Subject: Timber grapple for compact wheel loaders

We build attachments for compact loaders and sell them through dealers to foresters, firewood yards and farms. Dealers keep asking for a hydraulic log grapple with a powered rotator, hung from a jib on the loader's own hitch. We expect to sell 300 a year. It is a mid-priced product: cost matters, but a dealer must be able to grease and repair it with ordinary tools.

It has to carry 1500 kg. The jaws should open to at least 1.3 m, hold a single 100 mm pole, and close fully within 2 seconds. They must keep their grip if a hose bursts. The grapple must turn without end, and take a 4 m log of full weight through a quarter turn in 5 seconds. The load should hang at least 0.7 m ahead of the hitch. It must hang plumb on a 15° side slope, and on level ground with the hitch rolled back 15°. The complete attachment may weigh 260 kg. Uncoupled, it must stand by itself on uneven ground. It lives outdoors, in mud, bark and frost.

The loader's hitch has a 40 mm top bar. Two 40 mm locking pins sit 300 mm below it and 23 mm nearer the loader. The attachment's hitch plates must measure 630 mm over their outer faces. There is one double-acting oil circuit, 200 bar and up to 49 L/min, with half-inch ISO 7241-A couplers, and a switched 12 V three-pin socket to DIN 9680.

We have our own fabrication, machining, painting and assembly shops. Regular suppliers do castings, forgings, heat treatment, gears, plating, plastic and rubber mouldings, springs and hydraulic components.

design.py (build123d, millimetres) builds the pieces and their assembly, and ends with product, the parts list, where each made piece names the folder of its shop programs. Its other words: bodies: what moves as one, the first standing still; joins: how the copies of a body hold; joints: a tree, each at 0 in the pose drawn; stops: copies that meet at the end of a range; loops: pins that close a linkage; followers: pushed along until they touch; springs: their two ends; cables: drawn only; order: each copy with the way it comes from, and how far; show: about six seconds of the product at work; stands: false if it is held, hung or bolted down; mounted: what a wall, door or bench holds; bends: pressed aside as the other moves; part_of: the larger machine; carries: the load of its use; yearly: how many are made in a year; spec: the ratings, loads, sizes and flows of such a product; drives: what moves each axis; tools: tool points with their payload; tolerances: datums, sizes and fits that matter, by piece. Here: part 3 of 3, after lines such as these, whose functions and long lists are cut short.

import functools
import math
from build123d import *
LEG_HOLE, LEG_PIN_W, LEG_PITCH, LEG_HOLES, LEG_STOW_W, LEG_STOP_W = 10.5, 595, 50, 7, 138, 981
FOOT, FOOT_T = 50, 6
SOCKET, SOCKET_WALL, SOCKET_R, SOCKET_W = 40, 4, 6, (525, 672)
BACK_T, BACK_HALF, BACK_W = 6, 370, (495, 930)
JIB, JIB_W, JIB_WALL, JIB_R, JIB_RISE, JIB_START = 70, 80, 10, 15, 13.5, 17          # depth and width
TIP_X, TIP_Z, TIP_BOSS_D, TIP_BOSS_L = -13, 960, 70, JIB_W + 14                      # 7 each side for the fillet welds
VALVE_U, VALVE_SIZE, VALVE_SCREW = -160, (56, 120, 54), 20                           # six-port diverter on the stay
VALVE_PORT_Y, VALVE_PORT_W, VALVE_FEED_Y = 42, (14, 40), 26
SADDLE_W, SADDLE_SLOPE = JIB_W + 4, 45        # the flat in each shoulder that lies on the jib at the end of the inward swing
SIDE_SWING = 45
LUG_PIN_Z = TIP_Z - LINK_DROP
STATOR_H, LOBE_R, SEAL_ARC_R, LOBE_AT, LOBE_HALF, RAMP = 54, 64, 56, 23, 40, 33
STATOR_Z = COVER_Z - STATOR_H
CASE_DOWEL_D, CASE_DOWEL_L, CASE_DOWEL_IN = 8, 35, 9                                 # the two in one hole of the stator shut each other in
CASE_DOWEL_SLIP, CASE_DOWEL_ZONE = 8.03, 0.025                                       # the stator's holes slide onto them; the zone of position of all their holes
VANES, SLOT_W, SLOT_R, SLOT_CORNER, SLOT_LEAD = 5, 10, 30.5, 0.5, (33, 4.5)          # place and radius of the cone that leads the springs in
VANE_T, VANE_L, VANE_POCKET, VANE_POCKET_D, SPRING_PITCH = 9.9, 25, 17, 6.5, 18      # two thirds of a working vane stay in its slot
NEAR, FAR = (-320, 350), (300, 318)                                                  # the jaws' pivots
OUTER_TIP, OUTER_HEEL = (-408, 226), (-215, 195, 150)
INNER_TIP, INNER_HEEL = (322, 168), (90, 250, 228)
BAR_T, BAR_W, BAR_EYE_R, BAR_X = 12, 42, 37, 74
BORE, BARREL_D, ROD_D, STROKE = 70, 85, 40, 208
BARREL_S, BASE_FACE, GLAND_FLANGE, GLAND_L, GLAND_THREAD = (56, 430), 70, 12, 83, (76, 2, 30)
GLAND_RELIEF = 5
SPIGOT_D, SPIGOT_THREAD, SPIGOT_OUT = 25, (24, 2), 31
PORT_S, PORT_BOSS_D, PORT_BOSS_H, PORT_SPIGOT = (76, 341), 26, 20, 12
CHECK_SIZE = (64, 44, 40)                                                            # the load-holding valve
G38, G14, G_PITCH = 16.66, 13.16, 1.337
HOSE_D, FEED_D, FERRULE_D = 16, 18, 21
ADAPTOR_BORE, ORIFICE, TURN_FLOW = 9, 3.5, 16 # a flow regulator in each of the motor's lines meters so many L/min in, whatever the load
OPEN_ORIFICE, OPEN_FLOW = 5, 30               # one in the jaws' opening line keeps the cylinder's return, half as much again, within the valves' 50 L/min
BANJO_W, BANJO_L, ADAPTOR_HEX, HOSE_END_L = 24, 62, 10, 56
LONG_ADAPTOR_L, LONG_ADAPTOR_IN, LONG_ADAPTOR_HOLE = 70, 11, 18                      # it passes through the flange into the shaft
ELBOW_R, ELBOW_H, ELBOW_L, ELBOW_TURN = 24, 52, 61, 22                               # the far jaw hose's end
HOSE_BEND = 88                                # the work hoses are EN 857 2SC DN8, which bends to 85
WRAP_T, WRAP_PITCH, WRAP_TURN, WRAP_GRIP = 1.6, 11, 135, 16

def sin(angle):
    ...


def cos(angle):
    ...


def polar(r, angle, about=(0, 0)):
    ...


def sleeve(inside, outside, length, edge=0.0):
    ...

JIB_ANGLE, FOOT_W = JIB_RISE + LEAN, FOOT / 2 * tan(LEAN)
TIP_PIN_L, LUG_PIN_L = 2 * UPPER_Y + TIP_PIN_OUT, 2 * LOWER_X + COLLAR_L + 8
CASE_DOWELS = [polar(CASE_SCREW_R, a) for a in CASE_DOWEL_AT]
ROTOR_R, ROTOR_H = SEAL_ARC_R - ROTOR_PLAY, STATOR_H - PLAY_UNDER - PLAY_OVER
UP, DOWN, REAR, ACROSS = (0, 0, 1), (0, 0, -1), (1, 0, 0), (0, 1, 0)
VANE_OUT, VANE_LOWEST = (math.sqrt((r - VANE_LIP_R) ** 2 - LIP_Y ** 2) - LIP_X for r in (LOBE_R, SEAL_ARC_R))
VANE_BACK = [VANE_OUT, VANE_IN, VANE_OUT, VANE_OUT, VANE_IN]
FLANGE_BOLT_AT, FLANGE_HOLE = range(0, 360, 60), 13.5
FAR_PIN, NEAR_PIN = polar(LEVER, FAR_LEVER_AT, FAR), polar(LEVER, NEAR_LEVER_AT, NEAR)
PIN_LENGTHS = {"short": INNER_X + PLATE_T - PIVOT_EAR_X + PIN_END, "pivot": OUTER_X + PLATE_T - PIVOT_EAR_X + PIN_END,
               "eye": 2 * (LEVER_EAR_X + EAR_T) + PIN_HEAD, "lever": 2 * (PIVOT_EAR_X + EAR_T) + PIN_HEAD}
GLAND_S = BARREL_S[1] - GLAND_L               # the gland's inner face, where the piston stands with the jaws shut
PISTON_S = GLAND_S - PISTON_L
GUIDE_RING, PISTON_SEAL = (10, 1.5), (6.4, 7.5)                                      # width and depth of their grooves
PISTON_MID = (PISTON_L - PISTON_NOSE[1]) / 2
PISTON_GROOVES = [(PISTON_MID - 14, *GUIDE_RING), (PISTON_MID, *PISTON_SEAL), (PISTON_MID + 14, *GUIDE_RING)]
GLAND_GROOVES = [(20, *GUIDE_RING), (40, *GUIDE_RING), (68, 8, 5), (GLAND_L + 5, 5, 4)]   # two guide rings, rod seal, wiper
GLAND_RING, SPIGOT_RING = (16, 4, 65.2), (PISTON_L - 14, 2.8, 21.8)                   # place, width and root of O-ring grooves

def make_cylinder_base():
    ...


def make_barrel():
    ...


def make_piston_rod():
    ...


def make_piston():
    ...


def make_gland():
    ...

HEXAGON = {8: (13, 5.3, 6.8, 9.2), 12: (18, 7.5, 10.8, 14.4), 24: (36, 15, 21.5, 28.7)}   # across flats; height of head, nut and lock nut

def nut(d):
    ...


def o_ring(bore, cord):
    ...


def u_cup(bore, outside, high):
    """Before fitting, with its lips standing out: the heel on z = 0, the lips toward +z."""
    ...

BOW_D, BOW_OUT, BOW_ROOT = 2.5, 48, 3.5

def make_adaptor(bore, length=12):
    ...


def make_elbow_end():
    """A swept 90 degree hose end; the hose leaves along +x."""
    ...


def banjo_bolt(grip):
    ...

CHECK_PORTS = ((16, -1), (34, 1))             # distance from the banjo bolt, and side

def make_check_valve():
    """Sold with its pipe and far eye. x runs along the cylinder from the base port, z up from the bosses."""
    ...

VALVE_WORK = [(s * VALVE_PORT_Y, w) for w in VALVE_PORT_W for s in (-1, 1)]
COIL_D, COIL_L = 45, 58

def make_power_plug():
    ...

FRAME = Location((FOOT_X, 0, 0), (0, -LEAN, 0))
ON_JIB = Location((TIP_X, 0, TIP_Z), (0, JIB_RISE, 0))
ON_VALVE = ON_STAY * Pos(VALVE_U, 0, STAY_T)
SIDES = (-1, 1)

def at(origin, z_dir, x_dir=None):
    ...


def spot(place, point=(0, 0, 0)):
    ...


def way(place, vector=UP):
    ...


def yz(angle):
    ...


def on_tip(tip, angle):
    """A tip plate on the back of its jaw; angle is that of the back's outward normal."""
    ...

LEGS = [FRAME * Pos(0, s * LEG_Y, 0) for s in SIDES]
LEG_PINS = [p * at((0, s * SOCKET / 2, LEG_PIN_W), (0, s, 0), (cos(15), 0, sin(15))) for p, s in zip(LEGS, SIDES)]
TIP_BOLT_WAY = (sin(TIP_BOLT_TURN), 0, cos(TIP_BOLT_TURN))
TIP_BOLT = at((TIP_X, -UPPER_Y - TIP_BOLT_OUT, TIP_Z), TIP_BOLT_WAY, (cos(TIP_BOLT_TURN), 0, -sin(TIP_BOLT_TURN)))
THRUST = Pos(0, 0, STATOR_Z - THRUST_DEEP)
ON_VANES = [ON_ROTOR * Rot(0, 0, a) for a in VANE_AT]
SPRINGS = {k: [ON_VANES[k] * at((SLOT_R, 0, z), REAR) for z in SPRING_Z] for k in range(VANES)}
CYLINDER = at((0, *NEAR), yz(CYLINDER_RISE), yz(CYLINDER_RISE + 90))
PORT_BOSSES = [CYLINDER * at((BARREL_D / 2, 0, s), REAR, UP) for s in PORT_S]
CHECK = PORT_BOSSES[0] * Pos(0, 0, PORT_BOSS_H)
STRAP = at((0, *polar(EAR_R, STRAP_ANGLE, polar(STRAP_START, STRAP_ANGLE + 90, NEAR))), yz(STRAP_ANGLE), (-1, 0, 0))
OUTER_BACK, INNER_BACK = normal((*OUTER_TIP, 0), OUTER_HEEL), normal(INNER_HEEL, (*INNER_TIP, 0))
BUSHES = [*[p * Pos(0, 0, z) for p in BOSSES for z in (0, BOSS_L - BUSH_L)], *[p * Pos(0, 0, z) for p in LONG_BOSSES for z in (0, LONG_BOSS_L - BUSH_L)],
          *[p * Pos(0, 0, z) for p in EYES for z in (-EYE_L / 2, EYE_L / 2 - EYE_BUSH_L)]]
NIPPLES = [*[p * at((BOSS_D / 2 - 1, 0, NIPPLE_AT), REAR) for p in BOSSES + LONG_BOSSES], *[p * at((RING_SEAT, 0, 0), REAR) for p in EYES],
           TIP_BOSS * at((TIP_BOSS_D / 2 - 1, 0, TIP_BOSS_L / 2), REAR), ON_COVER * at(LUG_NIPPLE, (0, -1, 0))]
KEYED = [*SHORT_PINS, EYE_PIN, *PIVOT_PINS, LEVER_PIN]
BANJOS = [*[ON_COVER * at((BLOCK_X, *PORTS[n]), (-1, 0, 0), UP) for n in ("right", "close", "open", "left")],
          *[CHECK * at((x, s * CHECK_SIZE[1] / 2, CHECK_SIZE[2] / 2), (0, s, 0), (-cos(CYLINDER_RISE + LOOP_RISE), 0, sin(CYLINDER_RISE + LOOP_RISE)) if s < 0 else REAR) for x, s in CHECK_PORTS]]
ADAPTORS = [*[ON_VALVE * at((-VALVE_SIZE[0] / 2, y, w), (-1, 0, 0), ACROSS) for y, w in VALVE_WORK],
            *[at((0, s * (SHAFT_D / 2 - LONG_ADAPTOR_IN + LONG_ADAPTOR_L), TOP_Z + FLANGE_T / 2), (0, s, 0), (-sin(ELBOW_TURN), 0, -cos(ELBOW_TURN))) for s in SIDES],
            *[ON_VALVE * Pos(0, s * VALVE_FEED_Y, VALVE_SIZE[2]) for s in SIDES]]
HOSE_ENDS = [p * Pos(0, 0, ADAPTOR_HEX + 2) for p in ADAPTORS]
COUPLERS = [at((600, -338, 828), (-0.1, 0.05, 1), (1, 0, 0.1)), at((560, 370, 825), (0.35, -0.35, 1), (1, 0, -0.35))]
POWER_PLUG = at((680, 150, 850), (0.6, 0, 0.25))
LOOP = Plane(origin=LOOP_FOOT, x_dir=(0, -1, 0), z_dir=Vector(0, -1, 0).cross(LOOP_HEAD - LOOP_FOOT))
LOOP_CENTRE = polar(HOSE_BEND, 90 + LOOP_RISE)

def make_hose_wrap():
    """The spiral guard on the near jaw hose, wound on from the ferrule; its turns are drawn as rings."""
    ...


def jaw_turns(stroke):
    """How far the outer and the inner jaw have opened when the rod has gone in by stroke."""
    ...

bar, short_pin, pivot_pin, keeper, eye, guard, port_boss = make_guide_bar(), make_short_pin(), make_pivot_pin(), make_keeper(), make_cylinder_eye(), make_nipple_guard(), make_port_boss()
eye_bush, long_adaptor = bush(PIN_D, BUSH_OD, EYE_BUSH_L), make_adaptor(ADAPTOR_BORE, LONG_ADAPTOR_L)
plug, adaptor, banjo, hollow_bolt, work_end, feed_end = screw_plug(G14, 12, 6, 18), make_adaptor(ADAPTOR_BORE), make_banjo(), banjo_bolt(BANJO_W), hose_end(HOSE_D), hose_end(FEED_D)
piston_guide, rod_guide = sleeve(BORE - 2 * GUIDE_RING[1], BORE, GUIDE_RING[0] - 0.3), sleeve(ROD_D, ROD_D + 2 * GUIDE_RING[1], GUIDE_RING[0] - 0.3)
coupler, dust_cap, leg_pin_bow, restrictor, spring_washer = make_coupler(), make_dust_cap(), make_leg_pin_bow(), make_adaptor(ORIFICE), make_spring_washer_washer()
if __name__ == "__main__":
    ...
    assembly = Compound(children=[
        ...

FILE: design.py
        CYLINDER * make_cylinder_base(),  # Cylinder base-1
        CYLINDER * make_barrel(),  # Barrel-1
        *[p * port_boss for p in PORT_BOSSES],  # Port boss
        CYLINDER * Pos(0, 0, GLAND_S) * make_gland(),  # Gland-1
        CYLINDER * make_piston_rod(),  # Piston rod-1
        CYLINDER * Pos(0, 0, PISTON_S) * make_piston(),  # Piston-1
        CYLINDER * at((0, 0, PISTON_S), DOWN) * nut(SPIGOT_THREAD[0]),  # Piston nut-1
        *[CYLINDER * Pos(0, 0, PISTON_S + z - wide / 2 + 0.15) * piston_guide for z, wide, _ in PISTON_GROOVES[::2]],  # Piston guide ring
        CYLINDER * Pos(0, 0, PISTON_S + PISTON_MID - PISTON_SEAL[0] / 2 + 0.4) * sleeve(BORE - 2 * PISTON_SEAL[1] - 1, BORE + 1, PISTON_SEAL[0] - 0.8, 1),  # Piston seal-1
        CYLINDER * Pos(0, 0, PISTON_S + SPIGOT_RING[0]) * o_ring(21, 2),  # Piston O-ring-1
        *[CYLINDER * Pos(0, 0, GLAND_S + z - wide / 2 + 0.15) * rod_guide for z, wide, _ in GLAND_GROOVES[:2]],  # Rod guide ring
        CYLINDER * at((0, 0, GLAND_S + GLAND_GROOVES[2][0] + 4), DOWN) * u_cup(ROD_D, ROD_D + 10, 7),  # Rod seal-1
        CYLINDER * Pos(0, 0, GLAND_S + GLAND_GROOVES[3][0] - 2.5) * u_cup(ROD_D, ROD_D + 8, 4.8),  # Rod wiper-1
        CYLINDER * Pos(0, 0, GLAND_S + GLAND_RING[0]) * o_ring(65, 3),  # Gland O-ring-1
        CHECK * make_check_valve(),  # Load-holding valve-1
        CHECK * Pos(0, 0, CHECK_SIZE[2]) * banjo_bolt(CHECK_SIZE[2]),  # Long banjo bolt-1

        *[p * banjo for p in BANJOS],  # Banjo
        *[p * Pos(0, 0, BANJO_W) * hollow_bolt for p in (*BANJOS, PORT_BOSSES[1] * Pos(0, 0, PORT_BOSS_H))],  # Banjo bolt
        *[p * restrictor for p in ADAPTORS[:2]],  # Restrictor
        ADAPTORS[3] * make_adaptor(OPEN_ORIFICE),  # Opening restrictor-1
        *[p * adaptor for p in ADAPTORS[2:3] + ADAPTORS[6:]],  # Adaptor
        *[p * long_adaptor for p in ADAPTORS[4:6]],  # Long adaptor
        *[p * work_end for p in HOSE_ENDS[:5]],  # Hose end
        HOSE_ENDS[5] * make_elbow_end(),  # Elbow hose end-1
        Location(LOOP) * make_hose_wrap(),  # Hose wrap-1
        *[p * feed_end for p in HOSE_ENDS[6:]],  # Supply hose end
        *[p * coupler for p in COUPLERS],  # Quick coupler
        *[p * dust_cap for p in COUPLERS],  # Dust cap
        POWER_PLUG * make_power_plug(),  # Power plug-1
    ])


# ================================================================ the product
S355, ALLOY, BRONZE, BLACK, ZINC = "structural steel S355", "alloy steel 42CrMo4", "phosphor bronze", "#17171a paint", "zinc steel"
STRONG = "wear steel 450 HB"                  # for the plates that dig and rub
S690 = "structural steel S690"                # for the plates that S355 would leave near yield
MADE = {
    (S355, BLACK): "Tip boss, Tray wall, Tray floor, Hose guide, Leg socket, Leg, Foot, Link bridge, Upper cheek, Lower cheek, Pin stop, Pin collar, Lug spacer, Rotator flange, Guard hoop, Guard tab, "
                   "Top plate, Left cheek, Right cheek, Belly plate, Boss, Long boss, Ear strap, Guide bar, Cylinder eye, Nipple guard, Cylinder base, Barrel, Port boss, "
                   "Back plate, Jib, Root top, Root side, Root floor, Stay, Outer pivot ear, Outer cross tube, Inner pivot ear, Inner lever ear, Inner cross tube",
    (S690, BLACK): "Hook plate, Outer lever ear",
    (STRONG, BLACK): "Outer jaw plate, Inner jaw plate, Outer tip plate, Inner tip plate",
    (BRONZE, "bronze"): "Shaft bush, Journal bush", ("ductile iron", BLACK): "Top cover, Bottom cover", (ALLOY, "ground steel"): "Rotor shaft",
    (ALLOY, BLACK): "Stator, Tip pin", (ALLOY, ZINC): "Lug pin, Flange pin, Short pin, Pivot pin, Eye pin, Lever pin", (S355, ZINC): "Keeper", ("steel C45", ZINC): "Gland", ("steel C45", "steel"): "Piston", ("steel C45", "chrome"): "Piston rod",
    ("tool steel O1", "ground steel"): "Vane", ("spring steel", "steel"): "Vane spring, Vane spring pressed, Bearing shim"}
PIECES = {name: {"folder": name.lower().replace(" ", "_"), "material": material, "finish": finish} for (material, finish), names in MADE.items() for name in names.split(", ")}


def thread(male, d, pitch, start, end):
    return {"male": male, "d": d, "pitch": pitch, "from": start if isinstance(start, list) else [0, 0, start], "to": end if isinstance(end, list) else [0, 0, end]}


def bought(name, material, finish, grams, *threads, **more):
    return {"bought": name, "material": material, "finish": finish, "grams": grams, **({"threads": list(threads)} if threads else {}), **more}


def ring(size):                               # 90 Shore A, against extrusion at 200 bar
    return {"bought": "ORING " + size, "material": "rubber NBR", "finish": "black rubber"}


LINCH_NAME = "tube linch pin 10 x 45 with spring bow"
THRUST_NAME, PU = "thrust ball bearing 51112, 60 x 85 x 17", "TPU"
PIECES["Barrel"]["threads"] = [thread(False, *GLAND_THREAD[:2], BARREL_S[1], BARREL_S[1] - GLAND_THREAD[2])]
PIECES["Gland"]["threads"] = [thread(True, *GLAND_THREAD[:2], GLAND_L - GLAND_THREAD[2], GLAND_L - GLAND_RELIEF)]
# Housing screws are of grade 12.9, flange bolts 10.9, the others 8.8
PIECES |= {name: {"bought": size, "finish": ZINC} for name, size in {
    "Leg stop bolt": "ISO4017 M8x40", "Cross bolt": "ISO4017 M8x45", "Keeper bolt": "ISO4017 M8x16", "Flange bolt": "ISO4017 M12x50", "Lock nut M8": "ISO7040 M8", "Lock nut M12": "ISO7040 M12",
    "Valve screw": "ISO4762 M8x70", "Guard screw": "ISO4762 M10x20", "Stay plug": "ISO4017 M12x25"}.items()}
PIECES |= {name: {"bought": size, "finish": "blackened steel"} for name, size in {
    "Housing screw": "ISO4762 M10x80", "Piston nut": "ISO10511 M24x2"}.items()}
PIECES |= {
    "Stator O-ring": ring("132x2"), "Journal O-ring": ring("43x2.5"), "Piston O-ring": ring("21x2"), "Gland O-ring": ring("65x3"),
    "Housing dowel": bought("hardened dowel pin 8 m6 x 35, steel, ISO 8734", "hardened steel, 60 HRC", "ground steel", 13.7),
    "Glide ring": bought("PTFE-carbon ring of rotary glide seal 40 x 47.5 x 3.2, double acting, 300 bar", "PTFE", "black plastic", 1.3, flexible=True),
    "Leg pin": bought(LINCH_NAME, "steel C45", ZINC, 45), "Leg pin bow": bought(LINCH_NAME, "spring steel", ZINC, 7, flexible=True),
    "Spring washer": bought("spring lock washer M10, DIN 127 B, 10.2 x 18.1 x 2.2", ZINC, ZINC, 2.6),
    "Jaw bush": bought("wrapped bronze bush 30 x 34 x 20, ISO 3547, with grease hole", BRONZE, "bronze", 34),
    "Eye bush": bought("wrapped bronze bush 30 x 34 x 40, ISO 3547, with grease hole", BRONZE, "bronze", 69),
    "Tip bush": bought("wrapped bronze bush 35 x 39 x 30, ISO 3547, with grease hole", BRONZE, "bronze", 60),
    "Lug bush": bought("wrapped bronze bush 25 x 28 x 25, ISO 3547, with grease hole", BRONZE, "bronze", 27),
    "Grease nipple": bought("grease nipple M6, DIN 71412 A, straight", ZINC, ZINC, 3.1, thread(True, 6, 1, -5.5, 0)),
    "Bearing housing washer": bought(THRUST_NAME, "bearing steel 100Cr6", "ground steel", 107.3),
    "Bearing balls": bought(THRUST_NAME, "bearing steel 100Cr6 balls in a pressed steel cage", "bright steel", 72.5),
    "Bearing shaft washer": bought(THRUST_NAME, "bearing steel 100Cr6", "ground steel", 110.2),
    "Shaft seal": bought("U-cup seal 60 x 68 x 6, TPU 93 Shore A, 400 bar", PU, "blue", 5),
    "Rod seal": bought("U-cup seal 40 x 50 x 7, TPU 93 Shore A, 400 bar", PU, "blue", 4.8),
    "Rod wiper": bought("hydraulic wiper seal 40 x 48 x 5, TPU", PU, "blue", 2.6),
    "Piston seal": bought("double-acting piston seal 70 x 55 x 6, TPU, 400 bar", PU, "blue", 10),
    "Piston guide ring": bought("split guide ring 70 x 67 x 9.7, acetal strip", "acetal (POM)", "white plastic", 4.4, flexible=True),
    "Rod guide ring": bought("split guide ring 40 x 43 x 9.7, acetal strip", "acetal (POM)", "white plastic", 2.7, flexible=True),
    "Dirt ring": bought("V-ring seal 60, slim, nitrile", "rubber NBR", "black rubber", 5),
    "Cover plug": bought("screw plug G1/4 with captive seal, ISO 1179, 400 bar", "mild steel S235", ZINC, 16, thread(True, G14, G_PITCH, -12, 0)),
    "Shaft plug": bought("taper screw plug DIN906 M10x1, steel, hexagon socket 5", "mild steel S235", "blackened steel", 4, thread(True, 10, 1, -8, 0)),
    **{name: bought(f"hydraulic adaptor G3/8 x G3/8 with {what}, 400 bar", ZINC, ZINC, grams, thread(True, G38, G_PITCH, -12, 0), thread(True, G38, G_PITCH, ADAPTOR_HEX, ADAPTOR_HEX + 12))
       for name, what, grams in (("Adaptor", "captive seal", 52), ("Restrictor", f"captive seal and pressure-compensated flow insert, {TURN_FLOW} L/min, reverse flow unregulated", 66),
                               ("Opening restrictor", f"captive seal and pressure-compensated flow insert, {OPEN_FLOW} L/min, reverse flow unregulated", 64))},
    "Hose end": bought("crimped hose end DN8, G3/8 swivel nut, 350 bar", ZINC, ZINC, 95, thread(False, G38, G_PITCH, 0, 10)),
    "Long adaptor": bought("long hydraulic adaptor R3/8 x G3/8, 92 long, 315 bar", ZINC, ZINC, 125,
                           thread(True, G38, G_PITCH, -LONG_ADAPTOR_L, 13 - LONG_ADAPTOR_L), thread(True, G38, G_PITCH, ADAPTOR_HEX, ADAPTOR_HEX + 12)),
    "Elbow hose end": bought("crimped 90 degree hose end DN8, G3/8 swivel nut, 350 bar", ZINC, ZINC, 125, thread(False, G38, G_PITCH, 0, 10)),
    "Hose wrap": bought("spiral hose guard 16 x 19.2, HDPE", "HDPE", "black plastic", 25, flexible=True),
    "Supply hose end": bought("crimped hose end DN10, G3/8 swivel nut, 330 bar", ZINC, ZINC, 113, thread(False, G38, G_PITCH, 0, 10)),
    "Banjo": bought("crimped banjo hose end DN8, G3/8, with two sealing washers, 350 bar", ZINC, ZINC, 120),
    "Banjo bolt": bought("banjo bolt G3/8 x 35", ZINC, ZINC, 68, thread(True, G38, G_PITCH, -BANJO_W - 11, -BANJO_W + 3)),
    "Long banjo bolt": bought("banjo bolt G3/8 x 51", ZINC, ZINC, 88, thread(True, G38, G_PITCH, -CHECK_SIZE[2] - 11, -CHECK_SIZE[2] + 3)),
    "Load-holding valve": bought("pilot-operated check valve G3/8 with 12 mm pipe and banjo eye, 50 L/min, 350 bar", "steel", ZINC, 900,
                                 *[thread(False, G38, G_PITCH, [x, s * CHECK_SIZE[1] / 2, CHECK_SIZE[2] / 2], [x, s * (CHECK_SIZE[1] / 2 - 13), CHECK_SIZE[2] / 2]) for x, s in CHECK_PORTS]),
    "Diverter valve": bought("6/2 solenoid diverter valve G3/8 with two cross-port relief valves set to 210 bar, 50 L/min, 250 bar, coil 12 V 36 W with plug", "cast iron", BLACK, 3100,
                             *[thread(False, G38, G_PITCH, [-VALVE_SIZE[0] / 2, y, w], [14 - VALVE_SIZE[0] / 2, y, w]) for y, w in VALVE_WORK],
                             *[thread(False, G38, G_PITCH, [0, s * VALVE_FEED_Y, VALVE_SIZE[2]], [0, s * VALVE_FEED_Y, VALVE_SIZE[2] - 14]) for s in SIDES]),
    "Quick coupler": bought("quick coupler ISO 7241-A 1/2, crimped on DN10 hose, 250 bar", ZINC, ZINC, 380),
    "Dust cap": bought("dust plug with strap for ISO 7241-A 1/2", "TPE", "#d3202a plastic", 14),
    "Power plug": bought("3-pin implement plug DIN 9680, 12 V 25 A", "PA6", "black plastic", 60)}


def copies(*names):
    """"Leg-1" as it is; ("Leg", 2) as Leg-1 and Leg-2; ("Leg", 3, 4) as Leg-3 and Leg-4."""
    return [copy for n in names for copy in ([n] if isinstance(n, str) else [f"{n[0]}-{k}" for k in range(n[1] if len(n) > 2 else 1, n[-1] + 1)])]


def spring_copies(k):
    name, first = ("Vane spring", 3 * (0, 2, 3).index(k)) if VANE_BACK[k] == VANE_OUT else ("Vane spring pressed", 3 * (1, 4).index(k))
    return copies((name, first + 1, first + 3))

BODIES = {
    "frame": ["Back plate-1"],
    **{name: pieces for k in (1, 2) for name, pieces in ((f"leg {k}", [f"Leg-{k}", f"Foot-{k}", f"Leg stop bolt-{k}", f"Lock nut M8-{k}"]), (f"leg pin {k}", [f"Leg pin-{k}"]), (f"bow {k}", [f"Leg pin bow-{k}"]))},
    "link": copies("Link bridge-1", ("Upper cheek", 2), ("Lower cheek", 2), "Pin collar-1", "Pin stop-1", "Tip pin-1", "Lug pin-1", "Lug spacer-1", ("Cross bolt", 2), ("Lock nut M8", 3, 4)),
    "rotator": copies("Top cover-1", "Stator-1", "Bottom cover-1", ("Housing screw", 8), ("Housing dowel", 8), ("Stator O-ring", 2), ("Lug bush", 2), ("Cover plug", 2), "Guard hoop-1", ("Guard tab", 2),
                      ("Guard screw", 2), ("Spring washer", 2), "Journal bush-1", ("Journal O-ring", 2), ("Glide ring", 2), "Shaft bush-1", "Shaft seal-1", "Bearing housing washer-1", "Grease nipple-12", ("Banjo", 4), ("Banjo bolt", 4)),
    "grapple": copies("Rotor shaft-1", "Bearing shaft washer-1", "Bearing shim-1", "Shaft plug-1", "Dirt ring-1", "Rotator flange-1", "Flange pin-1",
                      ("Flange bolt", 6), ("Lock nut M12", 6), "Top plate-1", "Left cheek-1", "Right cheek-1", "Belly plate-1", ("Boss", 2), ("Long boss", 2), ("Jaw bush", 4),
                      ("Jaw bush", 13, 16), ("Grease nipple", 2), ("Grease nipple", 7, 8), ("Long adaptor", 2), "Hose end-5", "Elbow hose end-1", "Hose wrap-1", ("Vane spring", 9), ("Vane spring pressed", 6)),
    **{f"vane {k + 1}": [f"Vane-{k + 1}"] for k in range(VANES)}, "ball cage": ["Bearing balls-1"],
    **{f"coupler {k}": [f"Quick coupler-{k}", f"Dust cap-{k}"] for k in (1, 2)}, "plug": ["Power plug-1"],
    "outer jaw": copies(("Outer jaw plate", 2), ("Outer pivot ear", 2), ("Outer lever ear", 2), "Outer cross tube-1", "Outer tip plate-1", ("Pivot pin", 2), "Lever pin-1", ("Keeper", 6, 8), ("Keeper bolt", 6, 8)),
    "inner jaw": copies(("Inner jaw plate", 2), ("Inner pivot ear", 2), ("Inner lever ear", 2), "Inner cross tube-1", "Inner tip plate-1", "Ear strap-1", ("Short pin", 4), "Eye pin-1", ("Keeper", 5), ("Keeper bolt", 5)),
    "left bar": copies("Guide bar-1", ("Boss", 3, 4), ("Jaw bush", 5, 8), ("Grease nipple", 3, 4)),
    "right bar": copies("Guide bar-2", ("Boss", 5, 6), ("Jaw bush", 9, 12), ("Grease nipple", 5, 6)),
    "barrel": copies("Barrel-1", "Cylinder base-1", "Cylinder eye-1", "Nipple guard-1", ("Port boss", 2), "Gland-1", ("Rod guide ring", 2), "Rod seal-1", "Rod wiper-1", "Gland O-ring-1", ("Eye bush", 2),
                     "Grease nipple-9", "Load-holding valve-1", "Long banjo bolt-1", ("Banjo", 5, 6), ("Banjo bolt", 5, 7)),
    "rod": copies("Piston rod-1", "Cylinder eye-2", "Nipple guard-2", "Piston-1", "Piston nut-1", ("Piston guide ring", 2), "Piston seal-1", "Piston O-ring-1", ("Eye bush", 3, 4), "Grease nipple-10")}


def joined(how, one, *others):
    return [[one, other, how] for other in copies(*others)]


BUSH_HOMES, BUSH_NAMES = copies(("Boss", 6), ("Long boss", 2), ("Cylinder eye", 2)), copies(("Jaw bush", 16), ("Eye bush", 4))
# Welds are MAG; the toe of the one at the stay's nose is ground smooth. Wrapped bushes and m6 dowels are sold oversize for their H7 bores, and drawn at their nominal sizes
# Keeper bolts, housing and valve screws and the gland are set with thread locker
JOINS = [
    *joined("weld", "Back plate-1", ("Hook plate", 2), "Jib-1", "Root top-1", ("Root side", 2), ("Root floor", 2), "Stay-1", "Tray wall-1", ("Leg socket", 2)),
    *joined("weld", "Jib-1", "Tip boss-1", "Root top-1", ("Root floor", 2), "Stay-1", ("Hose guide", 2)), *joined("weld", "Root top-1", ("Root side", 2), "Stay-1"), *joined("weld", "Tray wall-1", "Tray floor-1"),
    *[[f"{a}-{k}", f"{b}-{k}", "weld"] for k in (1, 2) for a, b in (("Root side", "Root floor"), ("Leg", "Foot"), ("Cylinder eye", "Nipple guard"))],
    *joined("weld", "Link bridge-1", ("Upper cheek", 2), ("Lower cheek", 2)), *joined("weld", "Lower cheek-2", "Pin collar-1"), *joined("weld", "Upper cheek-2", "Pin stop-1"),
    *joined("weld", "Guard hoop-1", ("Guard tab", 2)),
    *[j for k, side in ((1, "Left"), (2, "Right")) for j in joined("weld", f"{side} cheek-1", "Top plate-1", "Belly plate-1", f"Boss-{k}", f"Long boss-{k}")],
    *[j for jaw in ("Outer", "Inner") for j in joined("weld", f"{jaw} cross tube-1", (f"{jaw} jaw plate", 2), (f"{jaw} pivot ear", 2), (f"{jaw} lever ear", 2)) + joined("weld", f"{jaw} tip plate-1", (f"{jaw} jaw plate", 2))],
    *joined("weld", "Ear strap-1", ("Inner lever ear", 2)), *joined("weld", "Guide bar-1", ("Boss", 3, 4)), *joined("weld", "Guide bar-2", ("Boss", 5, 6)),
    *joined("weld", "Barrel-1", "Cylinder base-1", ("Port boss", 2)), *joined("weld", "Cylinder eye-1", "Cylinder base-1"), *joined("weld", "Cylinder eye-2", "Piston rod-1"),
    *[j for k, home in enumerate(BUSH_HOMES) for j in joined("press", home, *BUSH_NAMES[2 * k:2 * k + 2])],
    *joined("press", "Tip boss-1", ("Tip bush", 2)), *joined("press", "Top cover-1", ("Lug bush", 2), "Journal bush-1", ("Housing dowel", 5, 8)),
    *joined("press", "Bottom cover-1", "Shaft bush-1", ("Housing dowel", 4)),
    *joined("press", "Bottom cover-1", "Shaft seal-1"), *joined("press", "Piston-1", "Piston seal-1"),                     # squeezed in closed grooves
    *[[f"Dust cap-{k}", f"Quick coupler-{k}", "press"] for k in (1, 2)],
    *joined("clamp", "Hose wrap-1", "Hose end-5")]                                                                         # its first turns are sprung open over the ferrule

SWING_IN = SADDLE_SLOPE - JIB_RISE
OUTER_OPEN, INNER_OPEN = jaw_turns(STROKE)
OIL_BAR, PAYLOAD = 200, 1500
PUSH = round(math.pi * BORE ** 2 / 4 * OIL_BAR / 10)


def hinge(name, on, moves, point, axis, span=None, **more):
    return {"name": name, "type": "hinge", "on": on, "moves": moves, "at": list(point), "axis": list(axis), **({"range": list(span)} if span else {}), **more}


LEG_DROP, LEG_LIFT, PIN_PULL = round(LEG_STOP_W - HEXAGON[8][0] / 2 / cos(30) - SOCKET_W[1], 1), round(BACK_W[0] - FOOT_W - FOOT_T, 1), SOCKET + 1
JOINTS = [
    *[{"name": f"leg pin {k + 1}", "type": "slide", "on": "frame", "moves": f"leg pin {k + 1}", "at": spot(p), "axis": way(p), "range": [0, PIN_PULL], "comes_out": True,
       "after": {f"bow {k + 1}": 120}, "holds_by": [f"Leg pin bow-{k + 1}", f"Leg socket-{k + 1}"]} for k, p in enumerate(LEG_PINS)],
    *[hinge(f"bow {k + 1}", f"leg pin {k + 1}", f"bow {k + 1}", spot(p, (0, 0, BOW_ROOT)), way(p, ACROSS), (0, 120), holds_by=[f"Leg pin bow-{k + 1}", f"Leg pin-{k + 1}"]) for k, p in enumerate(LEG_PINS)],
    *[{"name": f"leg {k + 1}", "type": "slide", "on": "frame", "moves": f"leg {k + 1}", "at": spot(p, (0, 0, LEG_PIN_W)), "axis": way(p), "range": [-LEG_DROP, LEG_LIFT],
       "after": {f"bow {k + 1}": 120, f"leg pin {k + 1}": PIN_PULL}, "holds_by": [f"Leg pin-{k + 1}", f"Leg-{k + 1}"]} for k, p in enumerate(LEGS)],
    hinge("swing", "frame", "link", (TIP_X, 0, TIP_Z), ACROSS, (-SWING_IN, 90), holds_by="load"),        # outward only the hoses limit it
    hinge("side swing", "link", "rotator", (0, 0, LUG_PIN_Z), REAR, (-SIDE_SWING, SIDE_SWING), holds_by="load"),
    hinge("rotate", "rotator", "grapple", (0, 0, STATOR_Z), UP), hinge("ball cage", "rotator", "ball cage", spot(THRUST), UP),
    *[{"name": name, "type": "ball", "on": "frame", "moves": name, "at": spot(p), "axis": way(p), "slack": True} for name, p in zip(("coupler 1", "coupler 2", "plug"), (*COUPLERS, POWER_PLUG))],
    *[{"name": f"vane {k + 1}", "type": "slide", "on": "grapple", "moves": f"vane {k + 1}", "at": spot(p, (back, 0, ROTOR_H / 2)), "axis": way(p, REAR),
       "range": [round(VANE_LOWEST - back - 0.1, 2), round(VANE_OUT - back + 0.01, 2)]} for k, (p, back) in enumerate(zip(ON_VANES, VANE_BACK))],
    hinge("outer jaw", "grapple", "outer jaw", (0, *FAR), REAR, (0, math.ceil(10 * OUTER_OPEN) / 10)),
    hinge("inner jaw", "grapple", "inner jaw", (0, *NEAR), (-1, 0, 0), (0, math.ceil(10 * INNER_OPEN) / 10)),
    *[hinge(f"{side} bar", "outer jaw", f"{side} bar", (s * (BAR_X + BAR_T / 2), *FAR_PIN), REAR) for side, s in (("left", -1), ("right", 1))],
    hinge("barrel", "inner jaw", "barrel", (0, *NEAR), REAR),
    {"name": "grip", "type": "slide", "on": "barrel", "moves": "rod", "at": spot(CYLINDER, (0, 0, GLAND_S)), "axis": way(CYLINDER), "range": [-STROKE, 0]}]


def run(d, start, points, end, finish="black rubber"):
    """A hose from one fitting to another. Each end is (body, place, point, way out); the points between are (body, x, y, z)."""
    spots = [spot(start[1], start[2]), *[list(p[1:]) for p in points], spot(end[1], end[2])]
    ways = [way(start[1], start[3]), *[[round(v, 4) for v in ((Vector(b) - Vector(a)).normalized() + (Vector(c) - Vector(b)).normalized()).normalized()] for a, b, c in zip(spots, spots[1:], spots[2:])],
            [-v for v in way(end[1], end[3])]]
    return {"d": d, "finish": finish, "through": [list(row) for row in zip([start[0], *[p[0] for p in points], end[0]], spots, ways)]}


def on(body, *points):
    return [(body, *p) for p in points]


def from_banjo(body, k):
    return (body, BANJOS[k], (BANJO_L - 5, 0, BANJO_W / 2), REAR)


def from_end(body, k):
    return (body, HOSE_ENDS[k], (0, 0, HOSE_END_L - 5), UP)


# Oil: the loader's one double-acting circuit, 200 bar and 49 L/min, reaches the diverter by two DN10 hoses with couplers.
# At rest the diverter feeds the jaws (hoses 2 and 3), through the rotator's shaft and the load-holding valve; switched, it feeds the vane motor (hoses 1 and 4).
# Its cross-port reliefs stay joined to the motor in both positions, and brake a turning log at 210 bar.
# Current: 12 V, 3 A from the loader's implement socket, switched and fused there by the joystick button; a 2 x 1.5 mm2 lead joins both ends of the coil to the plug.
# The lead is 1.8 m long, to reach the loader beside the supply hoses, and lies coiled under them
CABLES = [
    run(HOSE_D, from_banjo("rotator", 0), on("rotator", (-95, -110, 850), (-125, -225, 835), (-195, -310, 760), (-195, -385, 660), (-100, -390, 615)) + on("frame", (70, -255, 664), (175, -130, 755), (305, -82, 868), (420, -58, 884)), from_end("frame", 0)),
    run(HOSE_D, from_banjo("rotator", 1), on("rotator", (-130, -32, 845), (-195, -100, 890), (-268, -200, 835), (-230, -268, 720), (-105, -262, 648)) + on("frame", (65, -170, 668), (170, -95, 770), (295, -57, 872), (420, -45, 903)), from_end("frame", 2)),
    run(HOSE_D, from_banjo("rotator", 2), on("rotator", (-95, 55, 870), (-105, 160, 870), (-135, 260, 770), (-110, 295, 678)) + on("frame", (40, 230, 650), (160, 110, 760), (295, 57, 872), (420, 45, 903)), from_end("frame", 3)),
    run(HOSE_D, from_banjo("rotator", 3), on("rotator", (-128, 85, 832), (-165, 170, 845), (-190, 270, 770), (-165, 335, 690), (-75, 345, 640)) + on("frame", (70, 265, 655), (185, 125, 770), (305, 82, 868), (420, 58, 884)), from_end("frame", 1)),
    run(HOSE_D, from_end("grapple", 4), on("grapple", *[spot(Location(LOOP), polar(HOSE_BEND, 90 - k * WRAP_TURN / 6, LOOP_CENTRE)) for k in range(7)]), from_banjo("barrel", 4)),
    run(HOSE_D, ("grapple", HOSE_ENDS[5], (ELBOW_L - 5, 0, ELBOW_H), REAR), on("grapple", *[spot(HOSE_ENDS[5], (ELBOW_L - 5 + HOSE_BEND * sin(a), 0, ELBOW_H - HOSE_BEND * (1 - cos(a)))) for a in (30, 60, 75, 90)]), from_banjo("barrel", 5)),
    run(FEED_D, from_end("frame", 6), on("frame", (660, -10, 1075), (750, 50, 1100), (900, 110, 1062), (1045, 40, 975), (990, -140, 965), (820, -165, 985), (690, -90, 1000), (760, 30, 1055), (920, 30, 1030),
                                         (1030, -120, 945), (930, -215, 985), (780, -170, 1035), (665, -200, 995), (612, -305, 915)), ("coupler 1", COUPLERS[0], (0, 0, -5), UP)),
    run(FEED_D, from_end("frame", 7), on("frame", (665, 55, 1068), (770, 120, 1085), (920, 185, 1035), (1020, 110, 975), (985, -40, 1000), (850, -90, 1030), (725, -40, 1035), (765, 85, 1020), (900, 100, 1005),
                                         (975, 10, 965), (880, -50, 980), (770, 60, 985), (680, 200, 985), (600, 310, 925)), ("coupler 2", COUPLERS[1], (0, 0, -5), UP)),
    run(7, ("frame", ON_VALVE, (32, VALVE_SIZE[1] / 2 + COIL_L / 2, VALVE_SIZE[2] / 2 + 38), REAR),
        on("frame", (775, 150, 1040), (915, 185, 1020), (1010, 110, 960), (980, -40, 975), (850, -90, 1015), (725, -40, 1020), (765, 85, 1005), (900, 100, 990), (970, 15, 950), (880, -45, 965), (770, 65, 960), (770, 150, 905)),
        ("plug", POWER_PLUG, (0, 0, -3), UP))]


def put(names, come, travel, **more):
    return {"put": copies(*names) if isinstance(names, list) else copies(names), "from": [round(v, 5) for v in come], "travel": travel, **more}


def steer(names, *moves):
    return {"put": copies(*names) if isinstance(names, list) else copies(names), "path": [[round(v, 3) for v in move] for move in moves]}


def first(name):
    return {"put": [name]}


def group(name, *steps):
    return {"group": name, "steps": list(steps)}


def opened(*names):                           # soft rings, stretched or folded into their grooves
    return {"put": copies(*names), "in_place": "opened"}


def back(place):
    return way(place, DOWN)


def bushed(k):
    """Two bushes are pressed into a boss or eye, and its nipple is screwed in."""
    return [put(BUSH_NAMES[2 * k], back(BUSHES[2 * k]), 45), put(BUSH_NAMES[2 * k + 1], way(BUSHES[2 * k]), 45), put(f"Grease nipple-{k + 1}", way(NIPPLES[k]), 25)]


def pinned(k, name, length):
    return [put(name, back(KEYED[k]), length + 5), put(f"Keeper-{k + 1}", way(KEYED[k], REAR), 8), put(f"Keeper bolt-{k + 1}", back(KEYED[k]), 18)]


def banjo_on(k):
    return [put(f"Banjo-{k + 1}", way(BANJOS[k]), 30), put(f"Banjo bolt-{k + 1}", way(BANJOS[k]), 40)]


ADAPTOR_NAMES = copies(("Restrictor", 2), "Adaptor-1", "Opening restrictor-1", ("Long adaptor", 2), ("Adaptor", 2, 3))
HOSE_END_NAMES = copies(("Hose end", 5), "Elbow hose end-1", ("Supply hose end", 2))


def hose_on(k):
    return [put(ADAPTOR_NAMES[k], way(ADAPTORS[k]), LONG_ADAPTOR_L + 3 if k in (4, 5) else 15), put(HOSE_END_NAMES[k], way(ADAPTORS[k]), 15)]


def jaw_weldment(jaw, tip):
    return [first(f"{jaw} cross tube-1"), *[put(f"{jaw} {piece}-{k}", (s, 0, 0), 160) for piece in ("lever ear", "pivot ear", "jaw plate") for k, s in ((1, -1), (2, 1))], put(f"{jaw} tip plate-1", back(tip), 20)]


FORWARD, RISE, PAIRS = way(FRAME, (-1, 0, 0)), way(FRAME), ((1, -1), (2, 1))
ORDER = [
    first("Back plate-1"), put(("Hook plate", 2), way(FRAME, REAR), 30), put("Jib-1", FORWARD, 30), put("Tip boss-1", way(ON_JIB, (-1, 0, 0)), 40),
    put(("Root floor", 2), way(ON_JIB, DOWN), 60), steer("Root top-1", way(ON_JIB, (-20, 0, 0)), way(ON_JIB, (0, 0, 120))), *[put(f"Root side-{k}", (0, s, 0), 60) for k, s in PAIRS], put("Stay-1", RISE, 30),
    put("Tray wall-1", FORWARD, 30), put("Tray floor-1", back(FRAME), 20), put(("Leg socket", 2), FORWARD, 30), *[put(f"Hose guide-{k}", (0, s, 0), 20) for k, s in PAIRS],
    *[step for k, s in PAIRS for step in (group(f"leg {k}", first(f"Leg-{k}"), put(f"Foot-{k}", back(FRAME), 20)), put(f"@leg {k}", back(FRAME), 480), put([f"Leg pin-{k}", f"Leg pin bow-{k}"], (0, s, 0), 60),
                                          put(f"Leg stop bolt-{k}", (0, s, 0), 45), put(f"Lock nut M8-{k}", (0, -s, 0), 15))],
    put("Tip bush-1", ACROSS, 35), put("Tip bush-2", (0, -1, 0), 35), put("Grease nipple-11", way(NIPPLES[10]), 15),
    put("Diverter valve-1", RISE, 30), put(("Valve screw", 2), RISE, 75), *[step for k in (0, 1, 2, 3, 6, 7) for step in hose_on(k)],
    group("link", first("Link bridge-1"), put(("Upper cheek", 2), UP, 20), *[put(f"Lower cheek-{k}", (s, 0, 0), 20) for k, s in PAIRS], put("Pin collar-1", REAR, 20), put("Pin stop-1", ACROSS, 20)),
    put("@link", (-1, 0, 0), 120), put("Tip pin-1", ACROSS, TIP_PIN_L + 5), put("Cross bolt-1", TIP_BOLT_WAY, 50), put("Lock nut M8-3", back(TIP_BOLT), 15),

    group("barrel", first("Barrel-1"), put("Cylinder base-1", back(CYLINDER), 20), put("Cylinder eye-1", back(CYLINDER), 20), put([("Port boss", 2), "Nipple guard-1"], way(CYLINDER, REAR), 20), *bushed(8)),
    group("gland", first("Gland-1"), opened(("Rod guide ring", 2), "Rod seal-1", "Rod wiper-1", "Gland O-ring-1")),
    group("piston", first("Piston-1"), opened(("Piston guide ring", 2), "Piston seal-1")),
    group("rod", first("Piston rod-1"), put("Cylinder eye-2", way(CYLINDER), 20), put("Nipple guard-2", way(CYLINDER, REAR), 20), *bushed(9), put("@gland", back(CYLINDER), 180), opened("Piston O-ring-1"),
          put("@piston", back(CYLINDER), 75), put("Piston nut-1", back(CYLINDER), 35)),
    group("cylinder", first("@barrel"), put("@rod", way(CYLINDER), 170), put("Load-holding valve-1", way(CHECK), 20), put(["Long banjo bolt-1", "Banjo bolt-7"], way(CHECK), 55), *banjo_on(4), *banjo_on(5)),
    *[group(f"bar {k}", first(f"Guide bar-{k}"), put(("Boss", 2 * k + 1, 2 * k + 2), (s, 0, 0), 45), *bushed(2 * k), *bushed(2 * k + 1)) for k, s in PAIRS],
    group("inner jaw", *jaw_weldment("Inner", on_tip(INNER_TIP, INNER_BACK)), put("Ear strap-1", way(STRAP), 20), put(["@bar 1", "@bar 2"], UP, 120),
          *pinned(2, "Short pin-3", PIN_LENGTHS["short"]), *pinned(3, "Short pin-4", PIN_LENGTHS["short"]), put("@cylinder", UP, 120), *pinned(4, "Eye pin-1", 260)),
    group("outer jaw", *jaw_weldment("Outer", on_tip(OUTER_TIP, OUTER_BACK))),

    group("shaft", first("Rotor shaft-1"), put("Shaft plug-1", UP, 12), put("Bearing shim-1", DOWN, 130), put(["Bearing housing washer-1", "Bearing balls-1", "Bearing shaft washer-1"], DOWN, 130)),
    *[group(f"vane {k + 1}", first(f"Vane-{k + 1}"), put(spring_copies(k), way(p, (-1, 0, 0)), 30)) for k, p in enumerate(ON_VANES)],
    group("head", first("Top cover-1"), *[put(f"Lug bush-{k}", (s, 0, 0), 30) for k, s in PAIRS], put([("Cover plug", 2), "Grease nipple-12"], (0, -1, 0), 20),
          opened(("Journal O-ring", 2)), opened(("Glide ring", 2)), put([("Housing dowel", 5, 8), "Journal bush-1"], DOWN, 25)),
    group("stator", first("Stator-1"), put("Stator O-ring-1", DOWN, 10), put("Stator O-ring-2", UP, 10)),
    group("guard", first("Guard hoop-1"), put(("Guard tab", 2), UP, 20)),
    # The shaft goes through its seal in a fitting sleeve. It is turned to bring each slot to a lobe, where the vane drops in and the slot's cone leads its springs home
    group("rotator", first("Bottom cover-1"), opened("Shaft seal-1"), put("Shaft bush-1", UP, 40), put(("Housing dowel", 4), UP, 15), put("@stator", UP, CASE_DOWEL_L), put("@shaft", UP, 190),
          *[put(f"@vane {k + 1}", UP, STATOR_H + 5) for k in range(VANES)], put("@head", UP, 50), put(("Housing screw", 8), DOWN, 85),
          put("Dirt ring-1", DOWN, 80), put("Rotator flange-1", DOWN, 80), put("Flange pin-1", REAR, 95), *hose_on(4), *hose_on(5),
          *[step for k in range(4) for step in banjo_on(k)], put("@guard", UP, 120), put(("Spring washer", 2), UP, 10), put(("Guard screw", 2), UP, 30)),
    group("grapple", first("Belly plate-1"), put("Left cheek-1", (-1, 0, 0), 20), put("Right cheek-1", REAR, 20), put("Top plate-1", UP, 80),
          *[put([f"Boss-{k}", f"Long boss-{k}"], (s, 0, 0), 45) for k, s in PAIRS], *[step for k in (0, 1, 6, 7) for step in bushed(k)],
          put("@rotator", UP, 60), *[put(f"Lock nut M12-{k + 1}", (*polar(1, a), 0), 30) for k, a in enumerate(FLANGE_BOLT_AT)], put(("Flange bolt", 6), DOWN, 400),
          steer("@inner jaw", (0, 0, -40), (0, -850, 0)), *pinned(0, "Short pin-1", PIN_LENGTHS["short"]), *pinned(1, "Short pin-2", PIN_LENGTHS["short"]),
          put("@outer jaw", yz(-30), 900, turn={"at": [0, *FAR], "axis": list(REAR), "angle": 20}),
          *pinned(5, "Pivot pin-1", PIN_LENGTHS["pivot"]), *pinned(6, "Pivot pin-2", PIN_LENGTHS["pivot"]), *pinned(7, "Lever pin-1", PIN_LENGTHS["lever"])),
    put("@grapple", DOWN, 80), put("Lug spacer-1", ACROSS, 80), put("Lug pin-1", REAR, LUG_PIN_L + 5), put("Cross bolt-2", UP, 50), put("Lock nut M8-4", DOWN, 15), put("Stay plug-1", RISE, 30),
    put(("Quick coupler", 2), DOWN, 30), opened(("Dust cap", 2)), {"put": ["Hose wrap-1"], "in_place": "wound"}, put("Power plug-1", DOWN, 30)]

product = {
    "name": "Timber grapple with rotator on a loader jib",
    "yearly": 300,
    "pieces": PIECES,
    "bodies": BODIES,
    "joins": JOINS,
    "joints": JOINTS,
    "stops": [{"joint": "swing", "at": -SWING_IN, "between": ["Lower cheek-2", "Jib-1"]},
              *[{"joint": "side swing", "at": s * SIDE_SWING, "between": [f"Lower cheek-{k}", "Top cover-1"]} for s in SIDES for k in (1, 2)],
              *[{"joint": f"leg {k}", "at": end, "between": pair} for k in (1, 2) for end, pair in ((-LEG_DROP, [f"Leg stop bolt-{k}", f"Leg socket-{k}"]), (LEG_LIFT, [f"Foot-{k}", "Back plate-1"]))],
              {"joint": "grip", "at": 0, "between": ["Piston-1", "Gland-1"]}, {"joint": "grip", "at": -STROKE, "between": ["Piston-1", "Cylinder base-1"]}],
    "bends": [[f"Leg pin bow-{k}", f"{piece}-{k}"] for k in (1, 2) for piece in ("Leg pin", "Leg socket")],
    "loops": [{"between": ["rod", "outer jaw"], "at": [0, *FAR_PIN], "axis": list(REAR)},
              *[{"between": [f"{side} bar", "inner jaw"], "at": [s * (BAR_X + BAR_T / 2), *NEAR_PIN], "axis": list(REAR)} for side, s in (("left", -1), ("right", 1))]],
    "followers": [{"joint": f"vane {k + 1}", "between": [f"Vane-{k + 1}", "Stator-1"], "toward": 1} for k in range(VANES)],
    "springs": [{"copy": name, "from": ["grapple", spot(p)], "to": [f"vane {k + 1}", spot(p, (0, 0, VANE_BACK[k] + VANE_POCKET - SLOT_R))]} for k in range(VANES) for name, p in zip(spring_copies(k), SPRINGS[k])],
    # The motor takes 326 cm3 a turn. Its flow regulators make up what it leaks, so that it stalls near the loader's 200 bar; peak is at the reliefs' 210 bar.
    # Five vanes leave 37 kN of side force on the rotor at stall: 25 MPa on the journal bush and 15 on the shaft bush.
    # The cylinder pushes 77 kN and pulls 52 kN at 200 bar; the rated load on the shut jaws needs 70 kN. Tip to tip it gives 6.8 kN half open and 3.6 kN shut; its brake is the load-holding valve
    "drives": [{"joint": "rotate", "by": ["Stator-1", "Rotor shaft-1"], "rated": 840, "peak": 1030, "speed": 180, "brake": False},
               {"joint": "grip", "by": ["Barrel-1", "Piston rod-1"], "rated": PUSH, "peak": PUSH, "speed": 200, "brake": True}],
    "tools": [{"on": "Belly plate-1", "at": [0, 0, 170], "payload_kg": PAYLOAD}],
    "tolerances": {name: {"features": [{"at": [*p, z], "position": CASE_DOWEL_ZONE} for p in CASE_DOWELS]}
                   for name, z in (("Top cover", CASE_DOWEL_IN / 2), ("Stator", STATOR_H / 2), ("Bottom cover", -CASE_DOWEL_IN / 2))},
    "cables": CABLES,
    "order": ORDER,
    "show": [{"move": {"grip": -STROKE}, "seconds": 1.5}, {"move": {"rotate": 90, "swing": 12}, "seconds": 1.2}, {"move": {"grip": -45, "swing": 0}, "seconds": 1.3},
             {"move": {"rotate": 200, "side swing": 12}, "seconds": 1.2}, {"move": {"rotate": 360, "side swing": 0, "grip": 0}, "seconds": 1.5}],
    "stands": False, "mounted": ["Hook plate-1", "Hook plate-2"], "part_of": "wheel loader",
    "carries": [{"on": ["Inner jaw plate-1", "Inner jaw plate-2", "Outer jaw plate-1", "Outer jaw plate-2"], "newtons": round(9.81 * PAYLOAD)}],
    "spec": {"grams": 204000, "volts": 12, "watts": 36, "mates": [["Top cover-1", "G3/8"], ["Rotor shaft-1", "G3/8"]],
             "work": [{"drive": "grip", "by": "fluid", "out": "outer jaw", "travel": round(OUTER_OPEN), "newtons": 2000000, "rated": PUSH}],
             "flows": [{"of": "hydraulic oil", "bar": OIL_BAR, "in": spot(BANJOS[k], (BANJO_L - 10, 0, BANJO_W / 2)), "out": out, "bore": 4}
                       for k, out in ((1, spot(HOSE_ENDS[4], (0, 0, HOSE_END_L - 10))), (2, spot(HOSE_ENDS[5], (ELBOW_L - 10, 0, ELBOW_H))))],
             "loads": [{"in": "Barrel-1", "bar": OIL_BAR}, {"in": "Stator-1", "bar": OIL_BAR}]}}
